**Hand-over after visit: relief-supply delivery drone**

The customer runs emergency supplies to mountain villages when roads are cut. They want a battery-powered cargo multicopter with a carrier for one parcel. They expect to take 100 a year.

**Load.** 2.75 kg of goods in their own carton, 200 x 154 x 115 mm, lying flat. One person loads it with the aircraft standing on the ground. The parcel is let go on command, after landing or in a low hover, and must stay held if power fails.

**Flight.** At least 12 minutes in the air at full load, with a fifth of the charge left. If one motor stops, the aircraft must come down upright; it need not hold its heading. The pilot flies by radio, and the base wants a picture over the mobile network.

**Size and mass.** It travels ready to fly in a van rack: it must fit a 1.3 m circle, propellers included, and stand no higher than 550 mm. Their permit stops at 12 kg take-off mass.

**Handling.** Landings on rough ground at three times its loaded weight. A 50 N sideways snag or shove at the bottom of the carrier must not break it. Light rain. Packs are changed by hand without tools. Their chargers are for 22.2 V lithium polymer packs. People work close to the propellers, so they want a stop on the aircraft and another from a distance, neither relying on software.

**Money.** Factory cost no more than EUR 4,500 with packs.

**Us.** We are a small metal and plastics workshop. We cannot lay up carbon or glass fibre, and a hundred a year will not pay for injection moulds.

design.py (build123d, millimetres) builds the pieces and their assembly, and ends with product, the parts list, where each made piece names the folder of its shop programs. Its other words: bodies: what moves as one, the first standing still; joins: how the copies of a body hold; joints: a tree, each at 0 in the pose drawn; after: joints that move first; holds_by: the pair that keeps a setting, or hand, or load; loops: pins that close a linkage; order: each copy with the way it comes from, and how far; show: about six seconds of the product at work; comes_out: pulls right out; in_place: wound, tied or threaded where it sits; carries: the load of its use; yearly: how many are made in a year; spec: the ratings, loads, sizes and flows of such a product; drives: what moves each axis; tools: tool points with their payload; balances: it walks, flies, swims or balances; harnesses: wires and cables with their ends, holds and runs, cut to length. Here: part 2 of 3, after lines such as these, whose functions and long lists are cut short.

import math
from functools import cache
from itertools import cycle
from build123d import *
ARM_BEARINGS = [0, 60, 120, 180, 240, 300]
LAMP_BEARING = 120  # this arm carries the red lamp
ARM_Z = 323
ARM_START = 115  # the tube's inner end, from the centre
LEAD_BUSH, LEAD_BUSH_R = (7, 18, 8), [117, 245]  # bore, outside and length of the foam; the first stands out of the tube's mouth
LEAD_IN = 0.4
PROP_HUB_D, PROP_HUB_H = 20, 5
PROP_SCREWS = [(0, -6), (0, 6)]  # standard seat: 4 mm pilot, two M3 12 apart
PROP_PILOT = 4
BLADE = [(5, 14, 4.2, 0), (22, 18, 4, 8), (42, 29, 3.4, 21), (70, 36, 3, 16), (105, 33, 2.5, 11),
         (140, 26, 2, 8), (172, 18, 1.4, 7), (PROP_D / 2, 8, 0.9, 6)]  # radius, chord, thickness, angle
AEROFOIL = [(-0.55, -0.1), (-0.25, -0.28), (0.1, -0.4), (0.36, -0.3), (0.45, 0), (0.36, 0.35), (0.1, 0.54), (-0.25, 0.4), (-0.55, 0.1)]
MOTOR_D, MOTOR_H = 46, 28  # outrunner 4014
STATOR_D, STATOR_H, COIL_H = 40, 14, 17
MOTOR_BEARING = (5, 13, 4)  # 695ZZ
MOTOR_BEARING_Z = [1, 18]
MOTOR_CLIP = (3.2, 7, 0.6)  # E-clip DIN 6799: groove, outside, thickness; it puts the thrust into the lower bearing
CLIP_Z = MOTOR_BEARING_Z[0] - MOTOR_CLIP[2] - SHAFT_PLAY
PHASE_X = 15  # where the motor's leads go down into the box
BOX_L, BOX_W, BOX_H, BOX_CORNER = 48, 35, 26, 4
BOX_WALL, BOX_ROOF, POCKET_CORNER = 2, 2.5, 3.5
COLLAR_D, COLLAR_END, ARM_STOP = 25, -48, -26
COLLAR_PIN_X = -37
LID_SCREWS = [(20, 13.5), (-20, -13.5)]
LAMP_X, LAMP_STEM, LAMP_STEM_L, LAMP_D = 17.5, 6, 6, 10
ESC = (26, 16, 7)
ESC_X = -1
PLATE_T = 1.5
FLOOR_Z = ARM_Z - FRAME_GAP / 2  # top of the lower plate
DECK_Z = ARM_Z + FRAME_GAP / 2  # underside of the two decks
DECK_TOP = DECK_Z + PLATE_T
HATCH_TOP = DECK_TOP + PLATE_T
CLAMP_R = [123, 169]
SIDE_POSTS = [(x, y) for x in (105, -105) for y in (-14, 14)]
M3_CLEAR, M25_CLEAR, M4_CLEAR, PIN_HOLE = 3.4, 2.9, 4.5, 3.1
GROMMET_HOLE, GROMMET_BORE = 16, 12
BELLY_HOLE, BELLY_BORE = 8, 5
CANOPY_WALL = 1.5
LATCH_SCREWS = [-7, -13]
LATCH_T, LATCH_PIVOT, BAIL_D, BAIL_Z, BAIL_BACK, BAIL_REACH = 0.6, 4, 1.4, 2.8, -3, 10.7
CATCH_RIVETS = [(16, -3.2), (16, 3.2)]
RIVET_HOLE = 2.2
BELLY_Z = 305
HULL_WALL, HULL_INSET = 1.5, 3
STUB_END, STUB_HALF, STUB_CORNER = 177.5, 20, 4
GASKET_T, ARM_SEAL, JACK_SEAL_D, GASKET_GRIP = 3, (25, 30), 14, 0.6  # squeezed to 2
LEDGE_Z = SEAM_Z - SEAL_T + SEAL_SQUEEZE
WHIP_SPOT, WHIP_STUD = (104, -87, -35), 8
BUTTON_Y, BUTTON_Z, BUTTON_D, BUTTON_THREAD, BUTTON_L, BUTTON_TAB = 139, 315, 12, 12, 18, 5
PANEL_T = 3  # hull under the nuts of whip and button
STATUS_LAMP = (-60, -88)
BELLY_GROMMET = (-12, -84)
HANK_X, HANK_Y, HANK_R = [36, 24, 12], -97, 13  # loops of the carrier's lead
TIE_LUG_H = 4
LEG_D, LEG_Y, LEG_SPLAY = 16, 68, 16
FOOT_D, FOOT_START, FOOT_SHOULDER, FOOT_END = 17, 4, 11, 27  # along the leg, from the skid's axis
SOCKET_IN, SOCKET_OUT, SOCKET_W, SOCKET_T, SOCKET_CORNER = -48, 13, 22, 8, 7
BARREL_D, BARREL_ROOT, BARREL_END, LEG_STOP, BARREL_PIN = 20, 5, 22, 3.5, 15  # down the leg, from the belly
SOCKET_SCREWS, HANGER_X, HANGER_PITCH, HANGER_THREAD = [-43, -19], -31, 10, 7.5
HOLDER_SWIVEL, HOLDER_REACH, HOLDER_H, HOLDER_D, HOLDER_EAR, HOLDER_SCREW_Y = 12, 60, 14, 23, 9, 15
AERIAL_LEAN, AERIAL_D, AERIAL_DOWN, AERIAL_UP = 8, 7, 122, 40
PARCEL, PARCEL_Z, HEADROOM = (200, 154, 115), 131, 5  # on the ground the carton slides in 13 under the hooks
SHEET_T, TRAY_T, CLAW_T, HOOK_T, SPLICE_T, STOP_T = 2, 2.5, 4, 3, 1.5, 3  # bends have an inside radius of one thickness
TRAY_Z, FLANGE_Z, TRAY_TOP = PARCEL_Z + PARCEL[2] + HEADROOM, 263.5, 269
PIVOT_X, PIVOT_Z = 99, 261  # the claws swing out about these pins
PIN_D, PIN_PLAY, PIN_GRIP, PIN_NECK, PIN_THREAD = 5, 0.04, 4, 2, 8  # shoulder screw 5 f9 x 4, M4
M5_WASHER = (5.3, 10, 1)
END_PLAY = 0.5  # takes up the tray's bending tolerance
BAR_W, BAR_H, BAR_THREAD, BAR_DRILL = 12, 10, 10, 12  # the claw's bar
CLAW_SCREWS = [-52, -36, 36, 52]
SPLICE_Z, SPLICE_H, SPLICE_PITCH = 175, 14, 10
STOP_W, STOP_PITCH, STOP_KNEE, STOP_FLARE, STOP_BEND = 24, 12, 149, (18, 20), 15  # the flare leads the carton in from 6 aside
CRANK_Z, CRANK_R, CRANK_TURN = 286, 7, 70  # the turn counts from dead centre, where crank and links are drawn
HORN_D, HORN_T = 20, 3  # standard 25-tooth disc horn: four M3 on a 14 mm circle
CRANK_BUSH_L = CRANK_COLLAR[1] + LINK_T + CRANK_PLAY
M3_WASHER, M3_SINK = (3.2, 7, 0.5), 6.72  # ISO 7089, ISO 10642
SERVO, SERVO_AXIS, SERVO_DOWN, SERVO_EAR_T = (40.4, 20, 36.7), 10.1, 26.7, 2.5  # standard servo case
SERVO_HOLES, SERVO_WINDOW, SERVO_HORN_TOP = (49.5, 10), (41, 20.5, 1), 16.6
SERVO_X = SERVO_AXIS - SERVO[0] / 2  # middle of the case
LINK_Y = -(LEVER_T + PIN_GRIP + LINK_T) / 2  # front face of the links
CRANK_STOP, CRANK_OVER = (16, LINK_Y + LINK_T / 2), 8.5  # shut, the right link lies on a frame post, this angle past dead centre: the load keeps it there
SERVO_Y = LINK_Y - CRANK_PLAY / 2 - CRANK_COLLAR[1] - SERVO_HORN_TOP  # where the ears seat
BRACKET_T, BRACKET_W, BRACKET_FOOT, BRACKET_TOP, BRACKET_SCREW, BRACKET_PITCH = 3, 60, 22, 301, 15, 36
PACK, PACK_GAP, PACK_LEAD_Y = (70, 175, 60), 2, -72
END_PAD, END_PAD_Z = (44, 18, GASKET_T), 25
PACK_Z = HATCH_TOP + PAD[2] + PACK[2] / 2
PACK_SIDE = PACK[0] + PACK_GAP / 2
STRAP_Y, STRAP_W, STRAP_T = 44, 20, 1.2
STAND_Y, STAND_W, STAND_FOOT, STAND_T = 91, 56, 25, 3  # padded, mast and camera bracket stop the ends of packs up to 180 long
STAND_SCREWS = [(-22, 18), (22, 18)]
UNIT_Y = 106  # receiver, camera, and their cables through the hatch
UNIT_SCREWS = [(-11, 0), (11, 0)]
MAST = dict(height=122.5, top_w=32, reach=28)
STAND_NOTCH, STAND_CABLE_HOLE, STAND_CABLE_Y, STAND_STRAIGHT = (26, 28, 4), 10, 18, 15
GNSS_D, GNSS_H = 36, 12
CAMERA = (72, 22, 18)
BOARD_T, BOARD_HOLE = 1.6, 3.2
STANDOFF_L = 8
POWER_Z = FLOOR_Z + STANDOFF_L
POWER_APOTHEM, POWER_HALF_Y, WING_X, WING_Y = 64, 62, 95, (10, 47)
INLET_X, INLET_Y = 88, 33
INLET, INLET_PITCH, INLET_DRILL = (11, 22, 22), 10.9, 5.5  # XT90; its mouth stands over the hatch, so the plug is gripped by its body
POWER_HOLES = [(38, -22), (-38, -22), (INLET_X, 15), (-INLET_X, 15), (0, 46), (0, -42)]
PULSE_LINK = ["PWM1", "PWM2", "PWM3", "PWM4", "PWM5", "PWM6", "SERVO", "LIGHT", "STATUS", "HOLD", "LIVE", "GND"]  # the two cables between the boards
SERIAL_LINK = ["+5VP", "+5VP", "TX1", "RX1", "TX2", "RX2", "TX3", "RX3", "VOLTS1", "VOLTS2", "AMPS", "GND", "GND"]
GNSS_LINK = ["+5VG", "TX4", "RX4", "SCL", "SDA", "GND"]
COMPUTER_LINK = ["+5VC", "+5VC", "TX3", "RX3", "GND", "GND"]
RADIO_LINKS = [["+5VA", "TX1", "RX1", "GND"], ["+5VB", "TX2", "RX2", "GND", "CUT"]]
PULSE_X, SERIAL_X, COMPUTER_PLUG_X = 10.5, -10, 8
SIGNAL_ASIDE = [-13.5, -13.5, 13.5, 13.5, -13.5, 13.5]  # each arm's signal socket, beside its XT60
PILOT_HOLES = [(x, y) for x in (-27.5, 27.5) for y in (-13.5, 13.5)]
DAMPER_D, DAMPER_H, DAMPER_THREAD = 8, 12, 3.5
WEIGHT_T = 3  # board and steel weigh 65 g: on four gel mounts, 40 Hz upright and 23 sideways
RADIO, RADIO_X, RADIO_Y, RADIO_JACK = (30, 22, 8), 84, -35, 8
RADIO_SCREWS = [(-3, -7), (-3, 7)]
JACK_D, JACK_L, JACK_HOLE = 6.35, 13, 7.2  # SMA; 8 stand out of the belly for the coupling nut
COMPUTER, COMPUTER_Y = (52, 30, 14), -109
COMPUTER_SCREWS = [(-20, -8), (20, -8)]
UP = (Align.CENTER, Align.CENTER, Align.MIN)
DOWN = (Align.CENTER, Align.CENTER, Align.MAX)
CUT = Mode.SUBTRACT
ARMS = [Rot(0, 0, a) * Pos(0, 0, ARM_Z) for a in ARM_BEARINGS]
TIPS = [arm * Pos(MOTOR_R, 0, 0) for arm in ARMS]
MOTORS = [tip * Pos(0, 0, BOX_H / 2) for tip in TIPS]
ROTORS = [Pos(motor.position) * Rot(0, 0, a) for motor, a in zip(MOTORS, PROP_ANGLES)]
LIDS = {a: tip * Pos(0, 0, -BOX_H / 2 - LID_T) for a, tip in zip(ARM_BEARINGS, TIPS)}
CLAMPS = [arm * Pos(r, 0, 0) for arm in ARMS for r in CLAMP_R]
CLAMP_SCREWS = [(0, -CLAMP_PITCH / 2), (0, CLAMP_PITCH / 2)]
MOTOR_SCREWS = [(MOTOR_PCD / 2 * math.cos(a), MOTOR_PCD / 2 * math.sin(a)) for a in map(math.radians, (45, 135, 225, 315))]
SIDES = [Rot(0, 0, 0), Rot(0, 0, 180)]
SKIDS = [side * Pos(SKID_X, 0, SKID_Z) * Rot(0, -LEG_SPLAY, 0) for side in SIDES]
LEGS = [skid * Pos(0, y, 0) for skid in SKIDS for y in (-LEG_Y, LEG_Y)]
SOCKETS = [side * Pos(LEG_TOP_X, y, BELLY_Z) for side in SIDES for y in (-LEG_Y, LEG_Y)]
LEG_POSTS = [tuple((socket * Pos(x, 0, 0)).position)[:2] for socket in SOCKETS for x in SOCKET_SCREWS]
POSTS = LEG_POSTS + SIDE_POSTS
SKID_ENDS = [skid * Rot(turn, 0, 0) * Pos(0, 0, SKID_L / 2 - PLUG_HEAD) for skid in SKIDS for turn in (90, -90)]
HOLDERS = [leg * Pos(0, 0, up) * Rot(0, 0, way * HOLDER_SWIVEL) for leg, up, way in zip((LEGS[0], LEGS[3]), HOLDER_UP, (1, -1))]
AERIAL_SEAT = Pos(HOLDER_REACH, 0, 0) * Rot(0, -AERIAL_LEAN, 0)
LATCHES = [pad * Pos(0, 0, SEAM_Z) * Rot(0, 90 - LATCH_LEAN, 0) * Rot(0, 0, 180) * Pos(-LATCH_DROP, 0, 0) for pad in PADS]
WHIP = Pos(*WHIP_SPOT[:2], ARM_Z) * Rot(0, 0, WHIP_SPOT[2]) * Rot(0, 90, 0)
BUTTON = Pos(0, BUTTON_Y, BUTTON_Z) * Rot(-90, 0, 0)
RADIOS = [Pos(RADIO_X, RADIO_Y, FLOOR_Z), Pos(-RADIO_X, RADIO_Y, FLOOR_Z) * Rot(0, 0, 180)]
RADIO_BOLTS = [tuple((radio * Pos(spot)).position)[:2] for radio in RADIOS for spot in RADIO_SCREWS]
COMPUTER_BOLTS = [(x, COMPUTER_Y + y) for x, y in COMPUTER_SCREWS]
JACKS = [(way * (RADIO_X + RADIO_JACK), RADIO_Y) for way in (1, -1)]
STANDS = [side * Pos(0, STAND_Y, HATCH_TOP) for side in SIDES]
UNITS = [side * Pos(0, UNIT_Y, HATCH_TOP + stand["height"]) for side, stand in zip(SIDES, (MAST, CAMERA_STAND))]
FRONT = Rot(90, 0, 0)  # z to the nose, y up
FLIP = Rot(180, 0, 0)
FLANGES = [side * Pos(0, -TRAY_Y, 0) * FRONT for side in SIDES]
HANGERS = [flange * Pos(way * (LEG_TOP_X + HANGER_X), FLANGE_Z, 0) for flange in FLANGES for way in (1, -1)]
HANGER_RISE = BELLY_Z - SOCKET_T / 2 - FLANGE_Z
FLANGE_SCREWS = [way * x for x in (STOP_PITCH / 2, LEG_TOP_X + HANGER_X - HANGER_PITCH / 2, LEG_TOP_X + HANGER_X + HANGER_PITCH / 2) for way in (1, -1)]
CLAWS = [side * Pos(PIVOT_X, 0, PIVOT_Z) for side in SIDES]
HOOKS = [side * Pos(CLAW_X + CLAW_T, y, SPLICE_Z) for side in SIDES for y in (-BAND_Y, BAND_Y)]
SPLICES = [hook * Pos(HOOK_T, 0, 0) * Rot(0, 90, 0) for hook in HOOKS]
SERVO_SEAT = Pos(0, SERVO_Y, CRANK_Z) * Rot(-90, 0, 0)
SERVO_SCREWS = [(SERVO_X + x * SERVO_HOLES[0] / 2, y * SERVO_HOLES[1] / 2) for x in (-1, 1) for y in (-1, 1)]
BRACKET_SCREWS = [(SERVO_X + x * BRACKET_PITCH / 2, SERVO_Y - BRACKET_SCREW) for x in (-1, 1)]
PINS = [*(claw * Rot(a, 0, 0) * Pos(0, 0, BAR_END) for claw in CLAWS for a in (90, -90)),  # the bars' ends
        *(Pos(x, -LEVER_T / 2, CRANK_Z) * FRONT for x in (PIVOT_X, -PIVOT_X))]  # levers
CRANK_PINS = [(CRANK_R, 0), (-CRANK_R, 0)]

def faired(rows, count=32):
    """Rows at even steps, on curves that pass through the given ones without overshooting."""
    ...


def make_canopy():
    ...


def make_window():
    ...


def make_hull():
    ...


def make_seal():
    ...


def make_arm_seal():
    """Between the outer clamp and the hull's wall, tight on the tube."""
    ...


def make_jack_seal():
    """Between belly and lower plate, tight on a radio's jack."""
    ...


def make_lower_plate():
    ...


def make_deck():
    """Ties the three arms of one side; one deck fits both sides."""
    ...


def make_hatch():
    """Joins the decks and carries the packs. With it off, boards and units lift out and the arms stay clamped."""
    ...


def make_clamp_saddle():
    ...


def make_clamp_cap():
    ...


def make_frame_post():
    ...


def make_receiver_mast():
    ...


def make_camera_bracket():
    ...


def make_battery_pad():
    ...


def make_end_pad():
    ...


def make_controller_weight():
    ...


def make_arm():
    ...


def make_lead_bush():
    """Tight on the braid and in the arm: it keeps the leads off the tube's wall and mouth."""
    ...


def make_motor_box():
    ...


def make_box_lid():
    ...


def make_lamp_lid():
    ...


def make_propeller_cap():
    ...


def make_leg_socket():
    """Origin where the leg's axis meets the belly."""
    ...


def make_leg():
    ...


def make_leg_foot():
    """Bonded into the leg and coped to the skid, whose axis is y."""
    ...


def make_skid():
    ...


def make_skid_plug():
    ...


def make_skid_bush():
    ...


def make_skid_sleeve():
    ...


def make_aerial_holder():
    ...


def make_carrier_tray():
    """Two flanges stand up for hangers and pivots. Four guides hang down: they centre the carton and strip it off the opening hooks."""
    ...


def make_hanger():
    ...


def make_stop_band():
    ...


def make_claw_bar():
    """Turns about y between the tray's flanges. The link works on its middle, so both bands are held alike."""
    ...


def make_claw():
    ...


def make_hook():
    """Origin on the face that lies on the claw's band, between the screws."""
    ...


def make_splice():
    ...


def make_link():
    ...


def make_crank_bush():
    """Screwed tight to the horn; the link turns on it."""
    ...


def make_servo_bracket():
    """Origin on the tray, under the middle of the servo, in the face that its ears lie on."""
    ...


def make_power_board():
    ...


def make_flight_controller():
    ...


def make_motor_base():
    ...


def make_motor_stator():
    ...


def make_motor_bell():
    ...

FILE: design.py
def make_motor_clip():
    groove, outside, t = MOTOR_CLIP
    with BuildPart() as clip:
        with BuildSketch():
            Circle(outside / 2)
            Circle(groove / 2, mode=CUT)
            Rectangle(outside, 0.85 * groove, align=(Align.MIN, Align.CENTER), mode=CUT)
        extrude(amount=t)
    return clip.part


def ring(bore, outside, width):
    with BuildPart() as part:
        with BuildSketch():
            Circle(outside / 2)
            Circle(bore / 2, mode=CUT)
        extrude(amount=width)
    return part.part


@cache
def make_propeller_ccw():
    with BuildPart() as blade:
        for r, chord, thick, angle in faired(BLADE, 14):
            with BuildSketch(Plane.YZ.offset(r)):
                with BuildLine():
                    points = [Vector(u * chord, v * thick).rotate(Axis.Z, angle) + (0, PROP_HUB_H / 2) for u, v in AEROFOIL]
                    Spline(*points)
                    Line(points[-1], points[0])
                make_face()
        loft()
    with BuildPart() as propeller:
        Cylinder(PROP_HUB_D / 2, PROP_HUB_H, align=UP, rotation=(0, 0, 90))
        with PolarLocations(0, 2):
            add(blade.part)
        Cylinder(PROP_PILOT / 2 + 0.02, PROP_HUB_H, align=UP, mode=CUT)
        with Locations(*PROP_SCREWS):
            Cylinder(PIN_HOLE / 2, PROP_HUB_H, align=UP, mode=CUT)
    return propeller.part


def make_propeller_cw():
    return mirror(make_propeller_ccw(), Plane.XZ)


def case(size, tapped=(), corner=3):
    """A cased unit standing on z = 0, with M3 holes in its underside."""
    with BuildPart() as unit:
        with BuildSketch():
            RectangleRounded(*size[:2], corner)
        extrude(amount=size[2])
        chamfer(unit.edges().group_by(Axis.Z)[-1], 0.6)
        for spot in tapped:
            with Locations(spot):
                Cylinder(3 / 2, 6, align=UP, mode=CUT)
    return unit.part


def make_radio():
    body = case(RADIO, RADIO_SCREWS)
    with BuildPart() as radio:
        add(body)
        with Locations((RADIO_JACK, 0)):
            Cylinder(JACK_D / 2, JACK_L, align=DOWN)
    return radio.part


def make_computer():
    body = case(COMPUTER, COMPUTER_SCREWS)
    with BuildPart() as computer:
        add(body)
        with Locations(*[(way * x, 0, COMPUTER[2]) for way in (1, -1) for x in (10, 14, 18, 22)]):  # cooling fins
            Box(2, COMPUTER[1], 3, align=DOWN, mode=CUT)
    return computer.part


def make_camera():
    body = case(CAMERA, UNIT_SCREWS)
    with BuildPart() as camera:
        add(body)
        with Locations(*[Pos(x, CAMERA[1] / 2, CAMERA[2] / 2) * Rot(-90, 0, 0) for x in (-25, 25)]):
            Cylinder(7, 7, align=UP)
            with Locations((0, 0, 7)):
                Cone(3, 5.5, 1.5, align=DOWN, mode=CUT)
    return camera.part


def make_satellite_receiver():
    with BuildPart() as receiver:
        Cylinder(GNSS_D / 2, GNSS_H, align=UP)
        fillet(receiver.edges().sort_by(Axis.Z)[-1], 4)
        with Locations(*UNIT_SCREWS):
            Cylinder(3 / 2, 6, align=UP, mode=CUT)
    return receiver.part


def block(size, edge):
    with BuildPart() as part:
        Box(*size)
        fillet(part.edges(), edge)
    return part.part


def make_battery_strap():
    height = PACK_Z + PACK[2] / 2 - DECK_TOP
    with BuildPart() as strap:
        for grow, mode in ((STRAP_T, Mode.ADD), (0, CUT)):
            with BuildSketch(Plane.XZ) as loop:
                with Locations((0, height / 2)):
                    Rectangle(2 * (PACK_SIDE + grow), height + 2 * grow)
                fillet(loop.vertices().group_by(Axis.Y)[-1], 5 + grow)
            extrude(amount=STRAP_W / 2, both=True, mode=mode)
        with Locations((20, 0, height + STRAP_T)):  # the end, folded back on itself
            Box(60, STRAP_W, STRAP_T, align=UP)
    return strap.part


def make_battery_socket():
    with BuildPart() as socket:
        with BuildSketch() as shroud:
            Rectangle(*INLET[:2])
            chamfer(shroud.vertices().group_by(Axis.Y)[0], 3)  # keyed at the minus pole
        extrude(amount=INLET[2])
    return socket.part


def make_damper():
    with BuildPart() as damper:
        Cylinder(DAMPER_D / 2, DAMPER_H, align=UP)
        with Locations((0, 0, 0), (0, 0, DAMPER_H)):
            Cylinder(3 / 2, 2 * DAMPER_THREAD, mode=CUT)
    return damper.part


def grommet(hole, bore, outside, flange):
    """For a 1.5 mm panel whose top is z = 0."""
    with BuildPart() as part:
        with Locations((0, 0, flange / 2), (0, 0, -PLATE_T - flange / 2)):
            Cylinder(outside / 2, flange)
        fillet(part.edges(), 0.4 * flange)
        Cylinder(hole / 2, PLATE_T, align=DOWN)
        Cylinder(bore / 2, outside, mode=CUT)
        fillet(part.edges().filter_by(GeomType.CIRCLE).filter_by(lambda e: abs(e.radius - bore / 2) < 0.01), 0.2 * flange)
    return part.part


def make_lamp():
    with BuildPart() as lamp:
        Cylinder(LAMP_D / 2, 14, align=DOWN)
        fillet(lamp.edges().sort_by(Axis.Z)[0], LAMP_D / 2 - 0.5)
        Cylinder(LAMP_STEM / 2, LAMP_STEM_L, align=UP)
    return lamp.part


def make_rod_aerial():
    with BuildPart() as aerial:
        with Locations((0, 0, 9)):
            Cylinder(AERIAL_D / 2, AERIAL_DOWN + 9, align=DOWN)
            Cylinder(AERIAL_D / 2 + 1, 3, align=UP)  # collar that rests on the holder
        Cylinder(2.5, AERIAL_UP, align=UP)
        fillet(aerial.edges().sort_by(Axis.Z)[0], 2)
    return aerial.part


def make_whip_aerial():
    """z is the bulkhead's axis, outward; the whip hangs toward +x."""
    with BuildPart() as whip:
        Cylinder(5, 12, align=UP)
        fillet(whip.edges().sort_by(Axis.Z)[-1], 2)
        Cylinder(6 / 2, WHIP_STUD, align=DOWN)
        with Locations(Pos(0, 0, 4) * Rot(0, 62, 0)):
            Cone(2.5, 1.5, 108, align=UP)
    return whip.part


def make_arming_button():
    with BuildPart() as button:
        Cylinder(BUTTON_D / 2 + 1, 1.5, align=UP)
        chamfer(button.edges().sort_by(Axis.Z)[-1], 0.8)
        Cylinder(4.5, 1.8, align=UP)
        Cylinder(BUTTON_D / 2, BUTTON_THREAD, align=DOWN)
        Cylinder(BUTTON_D / 2 - 0.6, BUTTON_L, align=DOWN)
        with Locations((-BUTTON_TAB / 2, 0, -BUTTON_L), (BUTTON_TAB / 2, 0, -BUTTON_L)):
            Box(0.5, 2, BUTTON_TAB, align=DOWN)
    return button.part


def make_latch_base():
    """x runs up the wall and z out of it; the lever's pivot stands over the origin."""
    with BuildPart() as base:
        with Locations((-7, 0, 0)):
            Box(18, 6.4, LATCH_T, align=UP)
        with Locations((0, -2.9, 0), (0, 2.9, 0)):
            Box(3.6, LATCH_T, LATCH_PIVOT + 1.5, align=UP)
        with Locations(Pos(0, 0, LATCH_PIVOT) * FRONT):
            Cylinder(0.75, 8)
        with Locations(*[(x, 0, LATCH_T) for x in LATCH_SCREWS]):
            Hole(1.2, LATCH_T)
    return base.part


def make_latch_lever():
    top = LATCH_PIVOT + 3
    with BuildPart() as lever:
        with BuildSketch(Plane.XZ):  # shut, its cheeks lie on the hull's pad
            Polygon((-19, top), (-19, top - 1.2), (-13, 0), (-10, 0), (-4.5, 1.3), (0.5, 1.3), (2.2, LATCH_PIVOT), (0.5, top), align=None)
        extrude(amount=4, both=True)
        Box(50, 8 - 2 * LATCH_T, 2 * (top - LATCH_T), mode=CUT)
        with BuildSketch(Plane.XY.offset(top)):  # the driver reaches the screws through here
            with Locations((sum(LATCH_SCREWS) / 2, 0)):
                SlotOverall(11, 5)
        extrude(amount=-LATCH_T, mode=CUT)
        for x, z, r in ((0, LATCH_PIVOT, 0.8), (BAIL_BACK, BAIL_Z, BAIL_D / 2 + 0.05)):  # the bail pulls under the pivot: past centre
            with Locations(Pos(x, 0, z) * FRONT):
                Cylinder(r, 10, mode=CUT)
    return lever.part


def make_latch_bail():
    corners = [(BAIL_BACK, 3.3), (BAIL_BACK, 5.4), (BAIL_REACH, 5.4), (BAIL_REACH, -5.4), (BAIL_BACK, -5.4), (BAIL_BACK, -3.3)]
    with BuildPart() as bail:
        with BuildLine():
            wire = FilletPolyline(*[(x, y, BAIL_Z) for x, y in corners], radius=1)
        with BuildSketch(Plane(wire @ 0, z_dir=wire % 0)):
            Circle(BAIL_D / 2)
        sweep(path=wire)
    return bail.part


def make_latch_catch():
    x, t, top = BAIL_REACH - BAIL_D / 2, LATCH_T, BAIL_Z + BAIL_D / 2 + 0.2
    with BuildPart() as catch:
        with BuildSketch():
            with Locations((x + 4.5, 0)):
                RectangleRounded(9, 11.5, 1)
            with Locations(*CATCH_RIVETS):
                Circle(RIVET_HOLE / 2, mode=CUT)
        extrude(amount=t)
        with BuildSketch(Plane.XZ):
            Polygon((x - t, 0), (x, 0), (x, top), (x + 1.2, top), (x + 1.2, top + t), (x - t, top + t), align=None)
        extrude(amount=3, both=True)
    return catch.part


def make_servo_case():
    length, width, height = SERVO
    with BuildPart() as servo:
        with BuildSketch(Plane((SERVO_X, 0, -SERVO_DOWN))):
            RectangleRounded(length, width, 1)
        extrude(amount=height)
        with BuildSketch():
            with Locations((SERVO_X, 0)):
                RectangleRounded(55.5, width, 1.6)
            with Locations(*SERVO_SCREWS):
                Circle(M3_CLEAR / 2, mode=CUT)
        extrude(amount=SERVO_EAR_T)
        with Locations((0, 0, height - SERVO_DOWN)):
            Cylinder(6.5, 1.6, align=UP)
            Cylinder(3, 12, mode=CUT)
    return servo.part


def make_servo_crank():
    """The output spline with its metal disc horn and the horn's screw."""
    with BuildPart() as crank:
        with Locations((0, 0, SERVO_HORN_TOP)):
            Cylinder(5.9 / 2, 12.6, align=DOWN)
            Cylinder(4, 4.9, align=DOWN)
            Cylinder(2.7, 1.5, align=UP)
        with BuildSketch(Plane.XY.offset(SERVO_HORN_TOP)):
            Circle(HORN_D / 2)
            with PolarLocations(CRANK_R, 4):
                Circle(3 / 2, mode=CUT)
        extrude(amount=-HORN_T)
    return crank.part


# ---- Standard parts
@cache
def screw(d, length, head="button"):
    """ISO 7380 button, ISO 4762 cap or tapping pan head; the head bears on z = 0."""
    across, high = {"button": (1.9 * d, 0.55 * d), "cap": (5.5 * d / 3, d), "pan": (1.9 * d, 0.8 * d)}[head]
    with BuildPart() as part:
        Cylinder(across / 2, high, align=UP)
        fillet(part.edges().sort_by(Axis.Z)[-1], 0.3 if head == "cap" else 0.42 * d)
        Cylinder(d / 2, length, align=DOWN)
        chamfer(part.edges().sort_by(Axis.Z)[0], 0.12 * d)
        with BuildSketch(Plane.XY.offset(high)):
            RegularPolygon(d * (0.42 if head == "cap" else 0.33), 6, major_radius=False)
        extrude(amount=-0.6 * high, mode=CUT)
    return part.part


def sunk_screw(length):
    """ISO 10642 M3; the head's top is z = 0."""
    with BuildPart() as part:
        Cylinder(3 / 2, length, align=DOWN)
        chamfer(part.edges().sort_by(Axis.Z)[0], 0.3)
        Cone(3 / 2, M3_SINK / 2, (M3_SINK - 3) / 2, align=DOWN)
        with BuildSketch():
            RegularPolygon(1, 6, major_radius=False)
        extrude(amount=-1.3, mode=CUT)
    return part.part


def make_pivot_pin():
    """A shoulder screw; its shoulder seats on z = 0."""
    with BuildPart() as pin:
        with Locations((0, 0, -PIN_NECK)):
            Cylinder(4 / 2, PIN_THREAD - PIN_NECK, align=DOWN)
            Cylinder(3 / 2, PIN_NECK, align=UP)
        Cylinder((PIN_D - PIN_PLAY) / 2, PIN_GRIP, align=UP)
        with Locations((0, 0, PIN_GRIP)):
            Cylinder(9 / 2, 4, align=UP)
        ends = pin.edges().filter_by(GeomType.CIRCLE).sort_by(Axis.Z)
        chamfer([ends[0], ends[-1]], LEAD_IN)
        with BuildSketch(pin.faces().sort_by(Axis.Z)[-1]):
            RegularPolygon(2.5 / 2, 6, major_radius=False)
        extrude(amount=-2.4, mode=CUT)
    return pin.part


@cache
def nut(d, flats, height, collar=0):
    with BuildPart() as part:
        with BuildSketch():
            RegularPolygon(flats / 2, 6, major_radius=False)
        extrude(amount=height)
        Cylinder(flats / 2 - 0.2, height + collar, align=UP)
        Cylinder(d / 2, height + collar, align=UP, mode=CUT)
    return part.part


def make_rivet():
    grip = LATCH_T + CANOPY_WALL
    with BuildPart() as rivet:
        with BuildSketch(Plane.XZ):
            with BuildLine():
                Polyline((1.75, 0), (1, 0), (1, -grip), (1.75, -grip))
                RadiusArc((1.75, -grip), (0.1, -grip - 1.2), 1.9)
                Polyline((0.1, -grip - 1.2), (0, -grip - 1.2), (0, 1.2), (0.1, 1.2))
                RadiusArc((0.1, 1.2), (1.75, 0), 1.9)
            make_face()
        revolve(axis=Axis.Z)
    return rivet.part


def copies(piece, places):
    return [place * piece for place in places]


def each(places, spots, z=0, turn=Rot(0, 0, 0)):
    """A pattern of spots, repeated at every place."""
    return [place * Pos(x, y, z) * turn for place in places for x, y in spots]


HERE = [Pos(0, 0, 0)]
UNDER_PLATE = FLOOR_Z - PLATE_T
WEIGHT = Pos(0, UNIT_Y, FLOOR_Z + DAMPER_H)
PILOT = WEIGHT * Pos(0, 0, WEIGHT_T + M3_WASHER[2])
COLLAR_PINS = [tip * Pos(COLLAR_PIN_X, 0, 0) * Rot(a, 0, 0) * Pos(0, 0, COLLAR_D / 2) for tip in TIPS for a in (90, -90)]
LEG_PINS = [s * Rot(0, -LEG_SPLAY, 0) * Pos(0, 0, -BARREL_PIN) * Rot(a, 0, 0) for s, a in zip(SOCKETS, cycle((90, -90)))]
PINCHES = [holder * Pos(0, HOLDER_SCREW_Y, 0) * Rot(0, 90, 0) for holder in HOLDERS]
PACKS = [Pos(way * (PACK[0] + PACK_GAP) / 2, 0, PACK_Z) * Rot(0, 90 - 90 * way, 0) for way in (1, -1)]

if __name__ == "__main__":
    lock_nut = nut(3, 5.5, 2.4, 1.6)
    assembly = Compound(children=[
        Pos(0, 0, UNDER_PLATE) * make_lower_plate(),  # Lower plate-1
        *copies(make_deck(), each(SIDES, [(0, 0)], DECK_Z)),  # Deck
        Pos(0, 0, DECK_TOP) * make_hatch(),  # Hatch-1
        *copies(make_clamp_saddle(), CLAMPS),  # Clamp saddle
        *copies(make_clamp_cap(), CLAMPS),  # Clamp cap
        *copies(make_frame_post(), each(HERE, POSTS, FLOOR_Z) + each(HERE, [CRANK_STOP], TRAY_Z + TRAY_T)),  # Frame post
        *copies(screw(3, 6), each(CLAMPS, CLAMP_SCREWS, UNDER_PLATE - ARM_Z, FLIP)),  # Saddle screw
        *copies(screw(3, 20), each(CLAMPS, CLAMP_SCREWS, DECK_TOP - ARM_Z)),  # Clamp screw
        *copies(screw(3, 6), each(ARMS, [(CLAMP_R[0], 0)], DECK_TOP - ARM_Z)),  # Clocking screw
        *copies(screw(3, 6), each(HERE, SIDE_POSTS, UNDER_PLATE, FLIP)),  # Post screw
        *copies(screw(3, 8), each(HERE, POSTS, HATCH_TOP)),  # Hatch screw

        Pos(0, 0, 0) * make_hull(),  # Hull-1
        Pos(0, 0, LEDGE_Z) * make_seal(),  # Seal-1
        *copies(make_arm_seal(), each(ARMS, [(STUB_END - HULL_WALL - GASKET_T, 0)], 0, Rot(0, 90, 0))),  # Arm seal
        *copies(make_jack_seal(), each(HERE, JACKS, BELLY_Z + HULL_WALL)),  # Jack seal
        Pos(0, 0, 0) * make_canopy(),  # Canopy-1
        Pos(0, 0, 0) * make_window(),  # Window-1
        *copies(make_latch_base(), LATCHES),  # Latch base
        *copies(make_latch_lever(), LATCHES),  # Latch lever
        *copies(make_latch_bail(), LATCHES),  # Latch bail
        *copies(make_latch_catch(), LATCHES),  # Latch catch
        *copies(screw(2.2, 6.5, "pan"), each(LATCHES, [(x, 0) for x in LATCH_SCREWS], LATCH_T)),  # Latch screw
        *copies(make_rivet(), each(LATCHES, CATCH_RIVETS, LATCH_T)),  # Catch rivet

        *copies(make_arm(), each(ARMS, [(ARM_START, 0)])),  # Arm
        *copies(make_lead_bush(), each(ARMS, [(r - LEAD_BUSH[2] / 2, 0) for r in LEAD_BUSH_R], 0, Rot(0, 90, 0))),  # Lead bush
        *copies(make_motor_box(), TIPS),  # Motor box
        *copies(screw(3, 4), COLLAR_PINS),  # Collar screw
        *copies(make_box_lid(), [lid for a, lid in LIDS.items() if a != LAMP_BEARING]),  # Box lid
        LIDS[LAMP_BEARING] * make_lamp_lid(),  # Lamp lid-1
        LIDS[LAMP_BEARING] * Pos(LAMP_X, 0, 0) * make_lamp(),  # Tail lamp-1
        *copies(screw(2.5, 6), each(LIDS.values(), LID_SCREWS, 0, FLIP)),  # Lid screw
        *copies(case(ESC, corner=1.5), each(TIPS, [(ESC_X, 0)], -BOX_H / 2)),  # Speed controller
        *copies(make_motor_base(), MOTORS),  # Motor base
        *copies(make_motor_stator(), MOTORS),  # Motor stator
        *copies(ring(MOTOR_BEARING[0] + 0.04, *MOTOR_BEARING[1:]), [m * Pos(0, 0, z) for m in MOTORS for z in MOTOR_BEARING_Z]),  # Motor bearing
        *copies(make_motor_bell(), ROTORS),  # Motor bell
        *copies(make_motor_clip(), each(ROTORS, [(0, 0)], CLIP_Z)),  # Motor clip
        *copies(screw(3, 6), each(MOTORS, MOTOR_SCREWS, -BOX_ROOF, FLIP)),  # Motor screw
        *copies(make_propeller_ccw(), each(ROTORS[0::2], [(0, 0)], MOTOR_H)),  # Propeller CCW
        *copies(make_propeller_cw(), each(ROTORS[1::2], [(0, 0)], MOTOR_H)),  # Propeller CW
        *copies(make_propeller_cap(), each(ROTORS, [(0, 0)], MOTOR_H + PROP_HUB_H)),  # Propeller cap
        *copies(screw(3, 12), each(ROTORS, PROP_SCREWS, MOTOR_H + PROP_HUB_H + SHEET_T)),  # Propeller screw

        *copies(make_leg_socket(), SOCKETS),  # Leg socket
        *copies(screw(3, 20, "cap"), each(HERE, LEG_POSTS, BELLY_Z - SOCKET_T, FLIP)),  # Socket screw
        *copies(make_leg(), each(LEGS, [(0, 0)], FOOT_SHOULDER)),  # Leg
        *copies(screw(3, 25), each(LEG_PINS, [(0, 0)], BARREL_D / 2)),  # Leg screw
        *copies(lock_nut, each(LEG_PINS, [(0, 0)], -BARREL_D / 2, FLIP)),  # Leg nut
        *copies(make_leg_foot(), LEGS),  # Leg foot
        *copies(make_skid(), SKIDS),  # Skid
        *copies(make_skid_bush(), [leg * FRONT for leg in LEGS]),  # Skid bush
        *copies(screw(4, 25), each(LEGS, [(0, 0)], -LEG_D / 2, FLIP)),  # Skid screw
        *copies(make_skid_plug(), SKID_ENDS),  # Skid plug
        *copies(make_skid_sleeve(), SKID_ENDS),  # Skid sleeve
        *copies(make_aerial_holder(), HOLDERS),  # Aerial holder
        *copies(screw(3, 14, "cap"), each(PINCHES, [(0, 0)], HOLDER_EAR / 2)),  # Pinch screw
        *copies(lock_nut, each(PINCHES, [(0, 0)], -HOLDER_EAR / 2, FLIP)),  # Pinch nut
        *copies(make_rod_aerial(), [holder * AERIAL_SEAT for holder in HOLDERS]),  # Rod aerial

        Pos(0, 0, TRAY_Z) * make_carrier_tray(),  # Carrier tray-1
        *copies(make_hanger(), HANGERS),  # Hanger
        *copies(make_stop_band(), each(FLANGES, [(0, FLANGE_Z)])),  # Stop band
        *copies(screw(3, 8), each(HANGERS, [(-HANGER_PITCH / 2, HANGER_RISE), (HANGER_PITCH / 2, HANGER_RISE)], SHEET_T)),  # Hanger screw
        *copies(screw(3, 12), [f * Pos(x, FLANGE_Z, STOP_T if abs(x) < STOP_W else SHEET_T) for f in FLANGES for x in FLANGE_SCREWS]),  # Flange screw
        *copies(lock_nut, each(FLANGES, [(x, FLANGE_Z) for x in FLANGE_SCREWS], -TRAY_T, FLIP)),  # Flange nut
        *copies(make_claw_bar(), CLAWS),  # Claw bar
        *copies(make_claw(), CLAWS),  # Claw
        *copies(screw(4, 12), each(CLAWS, [(BAR_W / 2 + CLAW_T, y) for y in CLAW_SCREWS], 0, Rot(0, 90, 0))),  # Claw screw
        *copies(make_hook(), HOOKS),  # Hook
        *copies(make_splice(), SPLICES),  # Splice
        *copies(screw(3, 8), each(SPLICES, [(0, -SPLICE_PITCH / 2), (0, SPLICE_PITCH / 2)], SPLICE_T)),  # Splice screw
        *copies(make_link(), [Pos(way * (PIVOT_X + CRANK_R) / 2, LINK_Y, CRANK_Z) * FRONT * turn for way, turn in zip((1, -1), SIDES)]),  # Link
        *copies(make_pivot_pin(), PINS),  # Pivot pin
        *copies(ring(*M5_WASHER), each(PINS[:4], [(0, 0)], END_PLAY / 4)),  # Pivot washer
        Pos(SERVO_X, SERVO_Y, TRAY_Z + TRAY_T) * Rot(0, 0, 180) * make_servo_bracket(),  # Servo bracket-1
        *copies(sunk_screw(12), each(HERE, BRACKET_SCREWS, TRAY_Z, FLIP)),  # Bracket screw
        *copies(lock_nut, each(HERE, BRACKET_SCREWS, TRAY_Z + TRAY_T + BRACKET_T)),  # Bracket nut
        Pos(*CRANK_STOP, TRAY_Z) * FLIP * sunk_screw(10),  # Stop screw-1
        SERVO_SEAT * make_servo_case(),  # Servo case-1
        SERVO_SEAT * make_servo_crank(),  # Servo crank-1
        *copies(make_crank_bush(), each([SERVO_SEAT], CRANK_PINS, SERVO_HORN_TOP)),  # Crank bush
        *copies(ring(*M3_WASHER), each([SERVO_SEAT], CRANK_PINS, SERVO_HORN_TOP + CRANK_BUSH_L)),  # Crank washer
        *copies(screw(3, 10), each([SERVO_SEAT], CRANK_PINS, SERVO_HORN_TOP + CRANK_BUSH_L + M3_WASHER[2])),  # Crank screw
        *copies(screw(3, 12), each([SERVO_SEAT], SERVO_SCREWS, SERVO_EAR_T)),  # Servo screw
        *copies(lock_nut, each([SERVO_SEAT], SERVO_SCREWS, -BRACKET_T, FLIP)),  # Servo nut
        Pos(0, 0, PARCEL_Z + PARCEL[2] / 2) * block(PARCEL, 2),  # Parcel-1

        Pos(0, 0, POWER_Z) * make_power_board(),  # Power board-1
        *copies(make_battery_socket(), each(HERE, [(INLET_X, INLET_Y), (-INLET_X, INLET_Y)], POWER_Z + BOARD_T)),  # Battery socket
        *copies(nut(3, 5.5, STANDOFF_L), each(HERE, POWER_HOLES, FLOOR_Z)),  # Board standoff
        *copies(screw(3, 16), each(HERE, POWER_HOLES, UNDER_PLATE, FLIP)),  # Board screw
        *copies(lock_nut, each(HERE, POWER_HOLES, POWER_Z + BOARD_T)),  # Board nut
        PILOT * make_flight_controller(),  # Flight controller-1
        WEIGHT * make_controller_weight(),  # Controller weight-1
        *copies(ring(*M3_WASHER), each([WEIGHT], PILOT_HOLES, WEIGHT_T)),  # Controller washer
        *copies(make_damper(), each([WEIGHT], PILOT_HOLES, -DAMPER_H)),  # Damper
        *copies(screw(3, 4), each([WEIGHT], PILOT_HOLES, -DAMPER_H - PLATE_T, FLIP)),  # Damper screw
        *copies(screw(3, 8), each([PILOT], PILOT_HOLES, BOARD_T)),  # Controller screw
        *copies(make_radio(), RADIOS),  # Radio
        *copies(screw(3, 10), each(HERE, RADIO_BOLTS, BELLY_Z, FLIP)),  # Radio screw
        Pos(0, COMPUTER_Y, FLOOR_Z) * make_computer(),  # Computer-1
        *copies(screw(3, 10), each(HERE, COMPUTER_BOLTS, BELLY_Z, FLIP)),  # Computer screw
        WHIP * make_whip_aerial(),  # Whip aerial-1
        WHIP * Pos(0, 0, -PANEL_T) * FLIP * nut(6, 10, 3.2),  # Whip nut-1
        BUTTON * make_arming_button(),  # Arming button-1
        BUTTON * Pos(0, 0, -PANEL_T) * FLIP * nut(BUTTON_D, 14, 3),  # Button nut-1
        Pos(*STATUS_LAMP, BELLY_Z) * make_lamp(),  # Status lamp-1
        Pos(*BELLY_GROMMET, BELLY_Z + HULL_WALL) * grommet(BELLY_HOLE, BELLY_BORE, 11, 1.8),  # Belly grommet-1
        *copies(grommet(GROMMET_HOLE, GROMMET_BORE, 21, 2), each(SIDES, [(0, UNIT_Y)], HATCH_TOP)),  # Hatch grommet
        STANDS[0] * make_receiver_mast(),  # Receiver mast-1
        STANDS[1] * make_camera_bracket(),  # Camera bracket-1
        *copies(screw(3, 10), each(STANDS, STAND_SCREWS, STAND_T)),  # Stand screw
        *copies(lock_nut, each(STANDS, STAND_SCREWS, -PLATE_T, FLIP)),  # Stand nut
        UNITS[0] * make_satellite_receiver(),  # Satellite receiver-1
        UNITS[1] * make_camera(),  # Camera-1
        *copies(screw(3, 8), each(UNITS, UNIT_SCREWS, -STAND_T, FLIP)),  # Unit screw
        Pos(0, 0, HATCH_TOP) * make_battery_pad(),  # Battery pad-1
        *copies(make_end_pad(), each(STANDS, [(0, 0)], END_PAD_Z, FRONT)),  # End pad
        *copies(block(PACK, 5), PACKS),  # Battery
        *copies(make_battery_strap(), each(SIDES, [(0, STRAP_Y)], DECK_TOP)),  # Battery strap
    ])


def names(piece, last, first=1):
    return [f"{piece}-{k}" for k in range(first, last + 1)]


def at(place, x=0, y=0, z=0):
    return [round(v, 3) for v in (place * Pos(x, y, z)).position]


def way(place, x=0, y=0, z=0):
    return [round(v, 5) for v in (place * Pos(x, y, z)).position - place.position]


def made(folder, material, finish):
    return {"folder": folder, "material": material, "finish": finish}


def unit(name, material, finish, grams, **more):
    return {"bought": name, "material": material, "finish": finish, "grams": grams, **more}


def tapped(spots, z0, z1):
    return [{"male": False, "d": 3, "pitch": 0.5, "from": [x, y, z0], "to": [x, y, z1]} for x, y in spots]


def put(what, source=None, travel=30):
    return {"put": [what] if isinstance(what, str) else what, **({"from": source, "travel": travel} if source else {})}

ABOVE, BELOW, NOSE, TAIL, RIGHT, LEFT = [0, 0, 1], [0, 0, -1], [0, -1, 0], [0, 1, 0], [1, 0, 0], [-1, 0, 0]
BAR, PLATE, SHEET = "aluminium 6061-T6", "aluminium 7075-T6", "aluminium 5052-H32"
BLACK, SILVER = "black anodised", "clear anodised aluminium"
MOTOR = "brushless outrunner motor 4014, 400 KV, 25.2 V 25 A"
SERVO_UNIT = "hobby servo standard 60 g, serial bus with position read-back and torque limit, 6 V, 2 N m, with metal disc horn"
LATCH = "toggle latch 30 x 12, wire bail, stainless, 150 N"
BUTTON_UNIT = "panel push button 12 mm, latching, flush, 2 A"
CARBON = ("carbon laminate", "#1d1d20 plastic")
PROPELLERS = [f"Propeller {hand}-{k}" for k in (1, 2, 3) for hand in ("CCW", "CW")]
LID_COPIES = ["Box lid-1", "Box lid-2", "Lamp lid-1", "Box lid-3", "Box lid-4", "Box lid-5"]
STANDARD = {
    "ISO7380 M3x4": ["Damper screw", "Collar screw"], "ISO7380 M3x6": ["Saddle screw", "Clocking screw", "Post screw", "Motor screw"],
    "ISO7380 M3x8": ["Hanger screw", "Hatch screw", "Splice screw", "Controller screw", "Unit screw"],
    "ISO7380 M3x10": ["Crank screw", "Stand screw", "Radio screw", "Computer screw"],
    "ISO7380 M3x12": ["Propeller screw", "Flange screw", "Servo screw"], "ISO7380 M3x16": ["Board screw"], "ISO7380 M3x20": ["Clamp screw"],
    "ISO7380 M3x25": ["Leg screw"], "ISO7380 M2.5x6": ["Lid screw"], "ISO7380 M4x12": ["Claw screw"], "ISO7380 M4x25": ["Skid screw"],
    "ISO4762 M3x20": ["Socket screw"], "ISO4762 M3x14": ["Pinch screw"], "ISO10642 M3x12": ["Bracket screw"], "ISO10642 M3x10": ["Stop screw"],
    "ISO10511 M3": ["Leg nut", "Pinch nut", "Flange nut", "Bracket nut", "Servo nut", "Stand nut", "Board nut"],
    "ISO4035 M6x0.75": ["Whip nut"], "TAPPING 2.2x6.5": ["Latch screw"], "RIVET 2x2.1": ["Catch rivet"],
    "NYLON M5": ["Pivot washer"], "NYLON M3": ["Controller washer"], "ISO7089 M3": ["Crank washer"],
}


def claw_parts(k):
    """In the order in which they go on the bar."""
    return [[f"Claw-{k}"], names("Claw screw", 4 * k, 4 * k - 3), names("Hook", 2 * k, 2 * k - 1), names("Splice", 2 * k, 2 * k - 1), names("Splice screw", 4 * k, 4 * k - 3)]


def arm_steps(k):
    """One arm is built aside, from the motor box inward."""
    arm, lit = ARMS[k - 1], ARM_BEARINGS[k - 1] == LAMP_BEARING
    return {"group": f"arm {k}", "steps": [
        put(f"Motor box-{k}"),
        put(f"Arm-{k}", way(arm, x=-1)),
        put(f"Collar screw-{2 * k - 1}", way(arm, y=-1), 10), put(f"Collar screw-{2 * k}", way(arm, y=1), 10),
        put(f"Lead bush-{2 * k}", way(arm, x=-1), 145), put(f"Lead bush-{2 * k - 1}", way(arm, x=-1)),
        put([f"Motor base-{k}", f"Motor stator-{k}", f"Motor bell-{k}", f"Motor clip-{k}", *names("Motor bearing", 2 * k, 2 * k - 1)], ABOVE),
        put(names("Motor screw", 4 * k, 4 * k - 3), BELOW, 35),
        {"group": f"lid {k}", "steps": [put(LID_COPIES[k - 1]), put(f"Speed controller-{k}", ABOVE), *[put("Tail lamp-1", BELOW)] * lit]},
        put(f"@lid {k}", BELOW), put(names("Lid screw", 2 * k, 2 * k - 1), BELOW)]}


def gear_steps(k):
    """A skid with its two legs and its aerial is built aside, and pushed into the sockets."""
    up, pair, holder = way(SKIDS[k - 1], z=1), (2 * k, 2 * k - 1), HOLDERS[k - 1]
    return [{"group": f"gear {k}", "steps": [
        put(f"Skid-{k}"), *[put(f"Skid bush-{n}", way(SKID_ENDS[n - 1], z=1), 145) for n in pair],
        put(names("Leg foot", *pair), up), put(names("Skid screw", *pair), way(SKIDS[k - 1], z=-1), 35), put(names("Leg", *pair), up),
        *[put(f"Skid {part}-{n}", way(SKID_ENDS[n - 1], z=1), 65) for n in pair for part in ("sleeve", "plug")],
        put(f"Aerial holder-{k}", up, 200), put(f"Pinch screw-{k}", way(holder, x=1), 20), put(f"Pinch nut-{k}", way(holder, x=-1), 15),
        put(f"Rod aerial-{k}", way(holder * AERIAL_SEAT, z=1), 140)]},
        put(f"@gear {k}", way(SKIDS[k - 1], z=-1)),
        *[put(f"Leg {part}-{n}", way(LEG_PINS[n - 1], z=side)) for n in pair for part, side in (("screw", 1), ("nut", -1))]]


def claw_steps(k, out):
    """A claw is built aside with its hooks, and hung between the flanges."""
    return [{"group": f"claw {k}", "steps": [put(f"Claw bar-{k}"), *[put(parts, out) for parts in claw_parts(k)]]}, put(f"@claw {k}", out, 40),
            put(names("Pivot washer", 2 * k, 2 * k - 1), ABOVE, 15), *[put(f"Pivot pin-{n}", way(PINS[n - 1], z=1), 15) for n in (2 * k - 1, 2 * k)]]


CARRIER_STEPS = [
    put("Carrier tray-1"),
    *[step for k, out, inward in ((1, NOSE, TAIL), (2, TAIL, NOSE)) for step in (
        put(f"Stop band-{k}", out), put(names("Flange screw", 6 * k - 4, 6 * k - 5), out), put(names("Flange nut", 6 * k - 4, 6 * k - 5), inward))],
    put("Servo bracket-1", ABOVE), put(names("Bracket screw", 2), BELOW), put(names("Bracket nut", 2), ABOVE),
    put(["Servo case-1", "Servo crank-1"], TAIL, 50), put(names("Servo screw", 4), TAIL), put(names("Servo nut", 4), NOSE),
    put("Frame post-13", ABOVE), put("Stop screw-1", BELOW),
    *claw_steps(1, RIGHT), *claw_steps(2, LEFT), put(names("Crank bush", 2), ABOVE),
    *[{"put": [f"Link-{k}"], "turn": {"at": [side * CRANK_R, LINK_Y, CRANK_Z], "axis": NOSE, "angle": side * 20}, "from": TAIL, "travel": 15} for k, side in ((1, 1), (2, -1))],
    put(names("Crank washer", 2), TAIL), put(names("Crank screw", 2), TAIL), put(names("Pivot pin", 6, 5), NOSE, 15),
    *[step for k, out, inward in ((1, NOSE, TAIL), (2, TAIL, NOSE)) for step in (
        put(names("Hanger", 2 * k, 2 * k - 1), out), put(names("Flange screw", 6 * k, 6 * k - 3), out), put(names("Flange nut", 6 * k, 6 * k - 3), inward, 12))],
]


# Electrics
# Rail  Source                                             Volts  Amps                          Feeds
# VM    two 6S packs, each by XT90, 80 A fuse, 3 P-FETs    22.2   66 in hover, 150 for seconds  six arms, each behind a 25 A fuse (XT60, AWG14 silicone)
# AUX   either pack, each by a 5 A fuse and a diode        21.8   0.9                           three converters, each behind its own fuse
# +5VP  TPS5430 U5 (5.4 V), or else +5V, each by a diode   5      0.25 of 3                     flight controller; receiver (+5VG) behind a resettable fuse
# +5V   TPS5430 U1                                         5      2 of 3                        by a resettable fuse each: computer and camera (+5VC), radios (+5VA, +5VB), lamps (+5VL)
# +6V   TPS5430 U2                                         6      0.9, 2.5 stalled, of 3        release servo
# +3V3  AP2112 on the flight controller                    3.3    0.14 of 0.6                   processor, inertial sensor, barometer, log memory
# Rotors 1 to 6: a 40 A controller in each motor box ("Motor k"), fed and pulsed through "Arm k" and "Pulse link".
# Its input is opto-coupled, so the signal's return cannot take the motor's current.
# Release servo: UART 5, "Carrier lead". It shuts with its torque limited to 0.7 N m, and reports whether the crank has reached its stop.
# Tail lamp: Q1, in "Arm 3". Status lamp: Q2, "Status lamp".
# Receiver and compass: UART 4 and I2C, "Receiver". Radios: UART 1 and 2, "Radio k" and "Aerial k".
# Computer: UART 3, "Computer" and "Whip"; its camera: USB, "Camera". Each pack's voltage, and their current: "Serial link".
# Stop: the P-FETs cut VM whenever RUN is grounded. The latching button ("Arming button") does so by its own contact, and radio 2 by
# its switch output CUT from outside the rotors' reach; neither needs the processor. Packs, canopy and parcel are handled with the button in.
# With the button out, HOLD keeps VM off until the pilot arms by radio and the two packs agree within 0.3 V.
def socket(ref, board="Power board-1", **more):
    return {"board": board, "ref": ref, **more}


def end(on, by, spot, out, row=None, **more):
    return {"on": on, "by": by, "at": list(spot), "out": out, **({"row": row} if row else {}), **more}


def pin_to_pin(nets, amps, reverse=False, signal="AWG28"):
    """Fine wires from end a to end b."""
    colours = cycle(["white", "yellow", "green", "blue", "orange", "violet", "grey", "brown"])
    return [[net, f"a.{k}", f"b.{len(nets) + 1 - k if reverse else k}", SUPPLY_WIRES.get(net) or f"{signal} {next(colours)}", amps if net in SUPPLY_WIRES else 0.01]
            for k, net in enumerate(nets, 1)]


def jumper(name, after, a, b, via, cover=None, **more):
    return {"name": name, "after": after, "ends": {"a": a, "b": b}, "runs": [{"via": ["a", *via, "b"], **({"cover": cover} if cover else {})}], **more}


def arm_harness(k):
    """Made on the bench with both plugs, drawn through the foam bushes from the root, and soldered to the controller."""
    arm, tip, esc, lit = ARMS[k - 1], TIPS[k - 1], f"Speed controller-{k}", ARM_BEARINGS[k - 1] == LAMP_BEARING
    out, across, leads = way(arm, x=1), way(arm, y=1), tip * Pos(ESC_X - ESC[0] / 2, 0, ESC[2] - 1 - BOX_H / 2)
    ends = {"power": socket(f"J{k + 2}", after=f"@arm {k}", keyed="faces its own arm"),
            "signal": socket(f"J{k + 8}", after=f"@arm {k}", keyed="faces its own arm"),
            "esc": end(esc, "solder", at(leads), way(tip, -1, 0, 0.5), across, pins={str(n): at(leads, y=y) for n, y in enumerate((-3, 1, 4, 5.5), 1)})}
    runs = [["power", 41, "root"], {"via": ["signal", 55, at(arm, ARM_START - 18, SIGNAL_ASIDE[k - 1] / 3), "root"], "cover": "twisted"},
            {"via": ["root", 132, "middle", 110, "tip"], "cover": "braid"}, ["tip", 36, "esc"]]
    wires = [["GND", "power.1", "esc.1", "AWG14 silicone black", 11], [f"VM{k}", "power.2", "esc.2", "AWG14 silicone red", 11],
             [f"PWM{k}", "signal.1", "esc.3", "AWG28 white", 0.01], ["GND", "signal.2", "esc.4", "AWG28 black", 0.01]]
    if lit:
        ends["lamp"] = end("Tail lamp-1", "lead", at(LIDS[LAMP_BEARING], LAMP_X, 0, LAMP_STEM_L), ABOVE, out, pitch=1.2)
        ends["signal"]["fitted_in_place"] = True  # the lamp's crimped leads are pushed into this housing after threading
        runs.append(["tip", 80, at(tip, -14, -11, -6), at(tip, 10, -12, -7), "lamp"])
        wires += [["+5VL", "signal.3", "lamp.1", SUPPLY_WIRES["+5VL"], 0.1], ["LAMP1", "signal.4", "lamp.2", SUPPLY_WIRES["LAMP1"], 0.1]]
    holds = {name: {"by": f"Lead bush-{n}", "at": at(arm, r), "along": out} for name, n, r in zip(("root", "middle"), (2 * k - 1, 2 * k), LEAD_BUSH_R)}
    return {"name": f"Arm {k}", "after": f"@lid {k}", "ends": ends, "runs": runs, "wires": wires, "holds": {**holds, "tip": {"at": at(tip, COLLAR_END), "along": out}}}


def motor_harness(k):
    tip, across = TIPS[k - 1], way(ARMS[k - 1], y=1)
    return jumper(f"Motor {k}", f"Motor screw-{4 * k}", end(f"Motor stator-{k}", "lead", at(MOTORS[k - 1], PHASE_X, 0, (MOTOR_H - COIL_H) / 2), BELOW, across, pitch=3),
                  end(f"Speed controller-{k}", "solder", at(tip, ESC_X + 9, -3, ESC[2] - BOX_H / 2), way(tip, -1, -0.5, 0.6), across, pitch=3),
                  [6.8, "slot", 68, at(tip, 6, 9, 4), at(tip, -9, 7, 5), at(tip, -10, -7, 3)], "braid",  # the loop lets them be soldered with the lid off
                  holds={"slot": {"by": "glue", "on": f"Motor box-{k}", "at": at(MOTORS[k - 1], PHASE_X, 0, -BOX_ROOF / 2), "along": BELOW}},  # silicone closes the slot
                  wires=[[f"{phase}{k}", f"a.{n}", f"b.{n}", "AWG16 silicone black", 12] for n, phase in enumerate("UVW", 1)])


def radio_harnesses(k, side, lead):
    radio, seat, nets = RADIOS[k - 1], HOLDERS[k - 1] * AERIAL_SEAT, RADIO_LINKS[k - 1]
    return [jumper(f"Radio {k}", "Radio screw-1", socket(f"J{k + 16}"), end(f"Radio-{k}", f"JST GH {len(nets)}", at(radio, -8, 6 * side, RADIO[2]), ABOVE, [0, side, 0]), [30],
                   wires=pin_to_pin(nets, 0.2)),
            jumper(f"Aerial {k}", f"@gear {k}", end(f"Rod aerial-{k}", "lead", at(seat, z=AERIAL_UP), way(seat, z=1)),
                   end(f"Radio-{k}", "SMA", at(radio, RADIO_JACK, 0, -JACK_L), BELOW, exit=[side, 0, 0]), [lead],
                   cables=[{"kind": "white RG178 coax", "d": 1.8, "from": "a", "to": "b"}])]


def carrier_lead():
    """The spare length of the servo's lead hangs in three loops under the nose; with the ties cut, the carrier can be laid aside."""
    top, via = BELLY_Z - TIE_LUG_H - 2, []
    for k, (x0, x1) in enumerate(zip(HANK_X, [*HANK_X[1:], BELLY_GROMMET[0]]), 1):
        turns = [90, 180, 270] if k < len(HANK_X) else [90, 180, 260]
        via += [f"t{k}", 85 if k < len(HANK_X) else 104, *[at(Pos(x0 + (x1 - x0) * a / (360 if k < len(HANK_X) else 270), HANK_Y, top - HANK_R) * Rot(a, 0, 0), z=HANK_R) for a in turns]]
    return {"name": "Carrier lead", "after": "Hanger screw-8",
            "ends": {"a": end("Servo case-1", "lead", at(SERVO_SEAT, SERVO_AXIS, 0, 4 - SERVO_DOWN), RIGHT, ABOVE, pitch=1.4), "b": socket("J20", fitted_in_place=True)},
            "holds": {f"t{k}": {"tie": "Hull-1", "at": [x, HANK_Y, top], "along": NOSE} for k, x in enumerate(HANK_X, 1)},
            "runs": [{"via": ["a", 70, [HANK_X[0], -LEG_Y, top - 6], *via, [*BELLY_GROMMET, BELLY_Z], "b"], "cover": "red sleeve"}],
            "wires": [["GND", "a.1", "b.1", "AWG22 brown", 0.9], ["+6V", "a.2", "b.2", "AWG22 red", 0.9], ["SERVO", "a.3", "b.3", "AWG22 orange", 0.01]]}


SUPPLY_WIRES = {**{f"+5V{branch}": "AWG26 silicone red" for branch in "PGCABL"}, "GND": "AWG26 silicone black", "LAMP1": "AWG26 silicone blue", "LAMP2": "AWG26 silicone blue"}
CONTROLLER = "Flight controller-1"
COMPUTER_BACK = COMPUTER_Y + COMPUTER[1] / 2
HARNESSES = [
    *[harness(k) for k in range(1, 7) for harness in (arm_harness, motor_harness)],
    *[jumper(f"Pack {k}", "Battery-2", end(f"Battery-{k}", "lead", (side * PACK_SIDE, PACK_LEAD_Y, PACK_Z), [side, 0, 0], ABOVE, pitch=6),
             end(f"Battery socket-{k}", "XT90", (side * INLET_X, INLET_Y, POWER_Z + BOARD_T + INLET[2]), ABOVE, TAIL), [145, [side * (INLET_X + 4), -20, PACK_Z + 6]],
             wires=[["GND", "a.1", "b.1", "AWG8 silicone black", 33], [f"PACK{k}", "a.2", "b.2", "AWG8 silicone red", 33]]) for k, side in ((1, 1), (2, -1))],
    *[jumper(name, "Controller screw-1", socket(a, keyed="label"), socket(b, CONTROLLER, keyed="label"),
             [38, [x, POWER_HALF_Y + 12, FLOOR_Z + 5]],  # limp loops, which leave the gel mounts free
             wires=pin_to_pin(nets, amps, reverse=True, signal="AWG30 silicone"))
      for name, a, b, x, nets, amps in (("Pulse link", "J15", "J1", PULSE_X, PULSE_LINK, 0.01), ("Serial link", "J16", "J2", SERIAL_X, SERIAL_LINK, 0.15))],
    jumper("Computer", "Computer screw-1", socket("J19"), end("Computer-1", "JST GH 6", (COMPUTER_PLUG_X, COMPUTER_BACK, FLOOR_Z + 8), TAIL, RIGHT), [30],
           wires=pin_to_pin(COMPUTER_LINK, 0.7)),
    *radio_harnesses(1, 1, 131), *radio_harnesses(2, -1, 149),
    jumper("Status lamp", "Socket screw-1", socket("J21"), end("Status lamp-1", "lead", (*STATUS_LAMP, BELLY_Z + LAMP_STEM_L), ABOVE, RIGHT, pitch=1.2),
           [55, [STATUS_LAMP[0] + 5, -LEG_Y, ARM_Z - 2]], wires=pin_to_pin(["+5VL", "LAMP2"], 0.1)),
    jumper("Arming button", "Arming button-1", socket("J22", after="Button nut-1"),
           end("Arming button-1", "solder", at(BUTTON, z=-BUTTON_L - BUTTON_TAB), NOSE, RIGHT, pitch=BUTTON_TAB),
           [85, [0, POWER_HALF_Y, DECK_Z - 5], [0, POWER_HALF_Y + 20, BUTTON_Z]], "twisted", wires=pin_to_pin(["RUN", "GND"], 0.01)),
    jumper("Whip", "Whip nut-1", end("Whip aerial-1", "lead", at(WHIP, z=-WHIP_STUD), way(WHIP, z=-1)),
           end("Computer-1", "U.FL", (21, COMPUTER_BACK, FLOOR_Z + 5), TAIL, exit=RIGHT), [88, [70, -81, FLOOR_Z + 5]],
           cables=[{"kind": "1.13 coax", "d": 1.13, "from": "a", "to": "b"}]),
    jumper("Receiver", "Clamp screw-1", socket("J3", CONTROLLER), end("Satellite receiver-1", "lead", at(STANDS[0], 0, STAND_CABLE_Y, MAST["height"]), BELOW, LEFT, pitch=1.2, after="Unit screw-2"),
           [110, at(STANDS[0], 0, 17, 12), at(STANDS[0], 10, 27, 44), at(STANDS[0], 6, 11, 27), "low", 44, "high", 42], "sleeve",  # the loop lets the hatch be lifted
           holds={name: {"tie": "Receiver mast-1", "at": at(STANDS[0], 0, STAND_T + 1.5, z), "along": ABOVE} for name, z in (("low", 45), ("high", 88))},
           wires=pin_to_pin(GNSS_LINK, 0.1)),
    jumper("Camera", "Clamp screw-1", end("Computer-1", "JST GH 4", (0, -UNIT_Y, FLOOR_Z + COMPUTER[2]), ABOVE, RIGHT),
           end("Camera-1", "JST GH 4", at(UNITS[1], -CAMERA[0] / 2, 0, CAMERA[2] / 2), RIGHT, TAIL, after="@hatch"),
           [125, [0, -UNIT_Y, HATCH_TOP + 4], [22, -UNIT_Y, HATCH_TOP + 18], [58, -UNIT_Y, HATCH_TOP + 34]],
           cables=[{"kind": "4x0.08 screened USB cable", "d": 2.8, "from": "a", "to": "b",
                    "cores": [["VBUS", "1", "1", "red", 0.2], ["D-", "2", "2", "white", 0.01], ["D+", "3", "3", "green", 0.01], ["GND", "4", "4", "black", 0.2]]}]),
    carrier_lead(),
]

product = {
    "name": "Cargo hexacopter with parcel carrier",
    "yearly": 100,
    "pieces": {
        "Lower plate": made("lower_plate", PLATE, BLACK),
        "Deck": made("deck", PLATE, BLACK),
        "Hatch": made("hatch", PLATE, BLACK),
        "Clamp saddle": made("clamp_saddle", PLATE, BLACK),
        "Clamp cap": made("clamp_cap", PLATE, BLACK),
        "Frame post": made("frame_post", BAR, SILVER),
        "Hull": made("hull", "PA12", "#2a2a2e plastic"),
        "Seal": made("seal", "foam", "black foam"),
        "Arm seal": made("arm_seal", "foam", "black foam"),
        "Jack seal": made("jack_seal", "foam", "black foam"),
        "Canopy": made("canopy", "ASA", "#34323a plastic"),
        "Window": made("window", "acrylic", "#141a22 smoked plastic"),  # tinted: the camera sees through it
        "Lead bush": made("lead_bush", "foam", "black foam"),
        "Motor box": made("motor_box", BAR, SILVER),
        "Box lid": made("box_lid", SHEET, SILVER),
        "Lamp lid": made("lamp_lid", SHEET, SILVER),
        "Propeller cap": made("propeller_cap", SHEET, SILVER),
        "Leg socket": made("leg_socket", BAR, SILVER),
        "Leg foot": made("leg_foot", BAR, SILVER),
        "Skid bush": made("skid_bush", BAR, SILVER),
        "Skid plug": made("skid_plug", BAR, SILVER),
        "Skid sleeve": made("skid_sleeve", "foam", "black foam"),
        "Aerial holder": made("aerial_holder", "PA12", "black plastic"),
        "Carrier tray": made("carrier_tray", SHEET, BLACK),
        "Hanger": made("hanger", SHEET, BLACK),
        "Stop band": made("stop_band", PLATE, BLACK),
        "Claw bar": made("claw_bar", BAR, BLACK),
        "Claw": made("claw", PLATE, BLACK),
        "Hook": made("hook", SHEET, BLACK),
        "Splice": made("splice", SHEET, SILVER),
        "Link": made("link", PLATE, BLACK),
        "Crank bush": made("crank_bush", "stainless steel 303", "stainless steel"),
        "Servo bracket": made("servo_bracket", SHEET, BLACK),
        "Receiver mast": made("receiver_mast", SHEET, BLACK),
        "Camera bracket": made("camera_bracket", SHEET, BLACK),
        "Battery pad": made("battery_pad", "foam", "black foam"),
        "End pad": made("end_pad", "foam", "black foam"),
        "Controller weight": made("controller_weight", "stainless steel 304", "stainless steel"),
        "Power board": made("power_board", "FR4", "green"),
        "Flight controller": made("flight_controller", "FR4", "green"),
        "Arm": unit("roll-wrapped carbon tube 20 x 17, high-modulus 200 GPa, cut and drilled by its supplier", *CARBON, 35),
        "Leg": unit("roll-wrapped carbon tube 16 x 14, cut and drilled by its supplier, for a leg", *CARBON, 21),
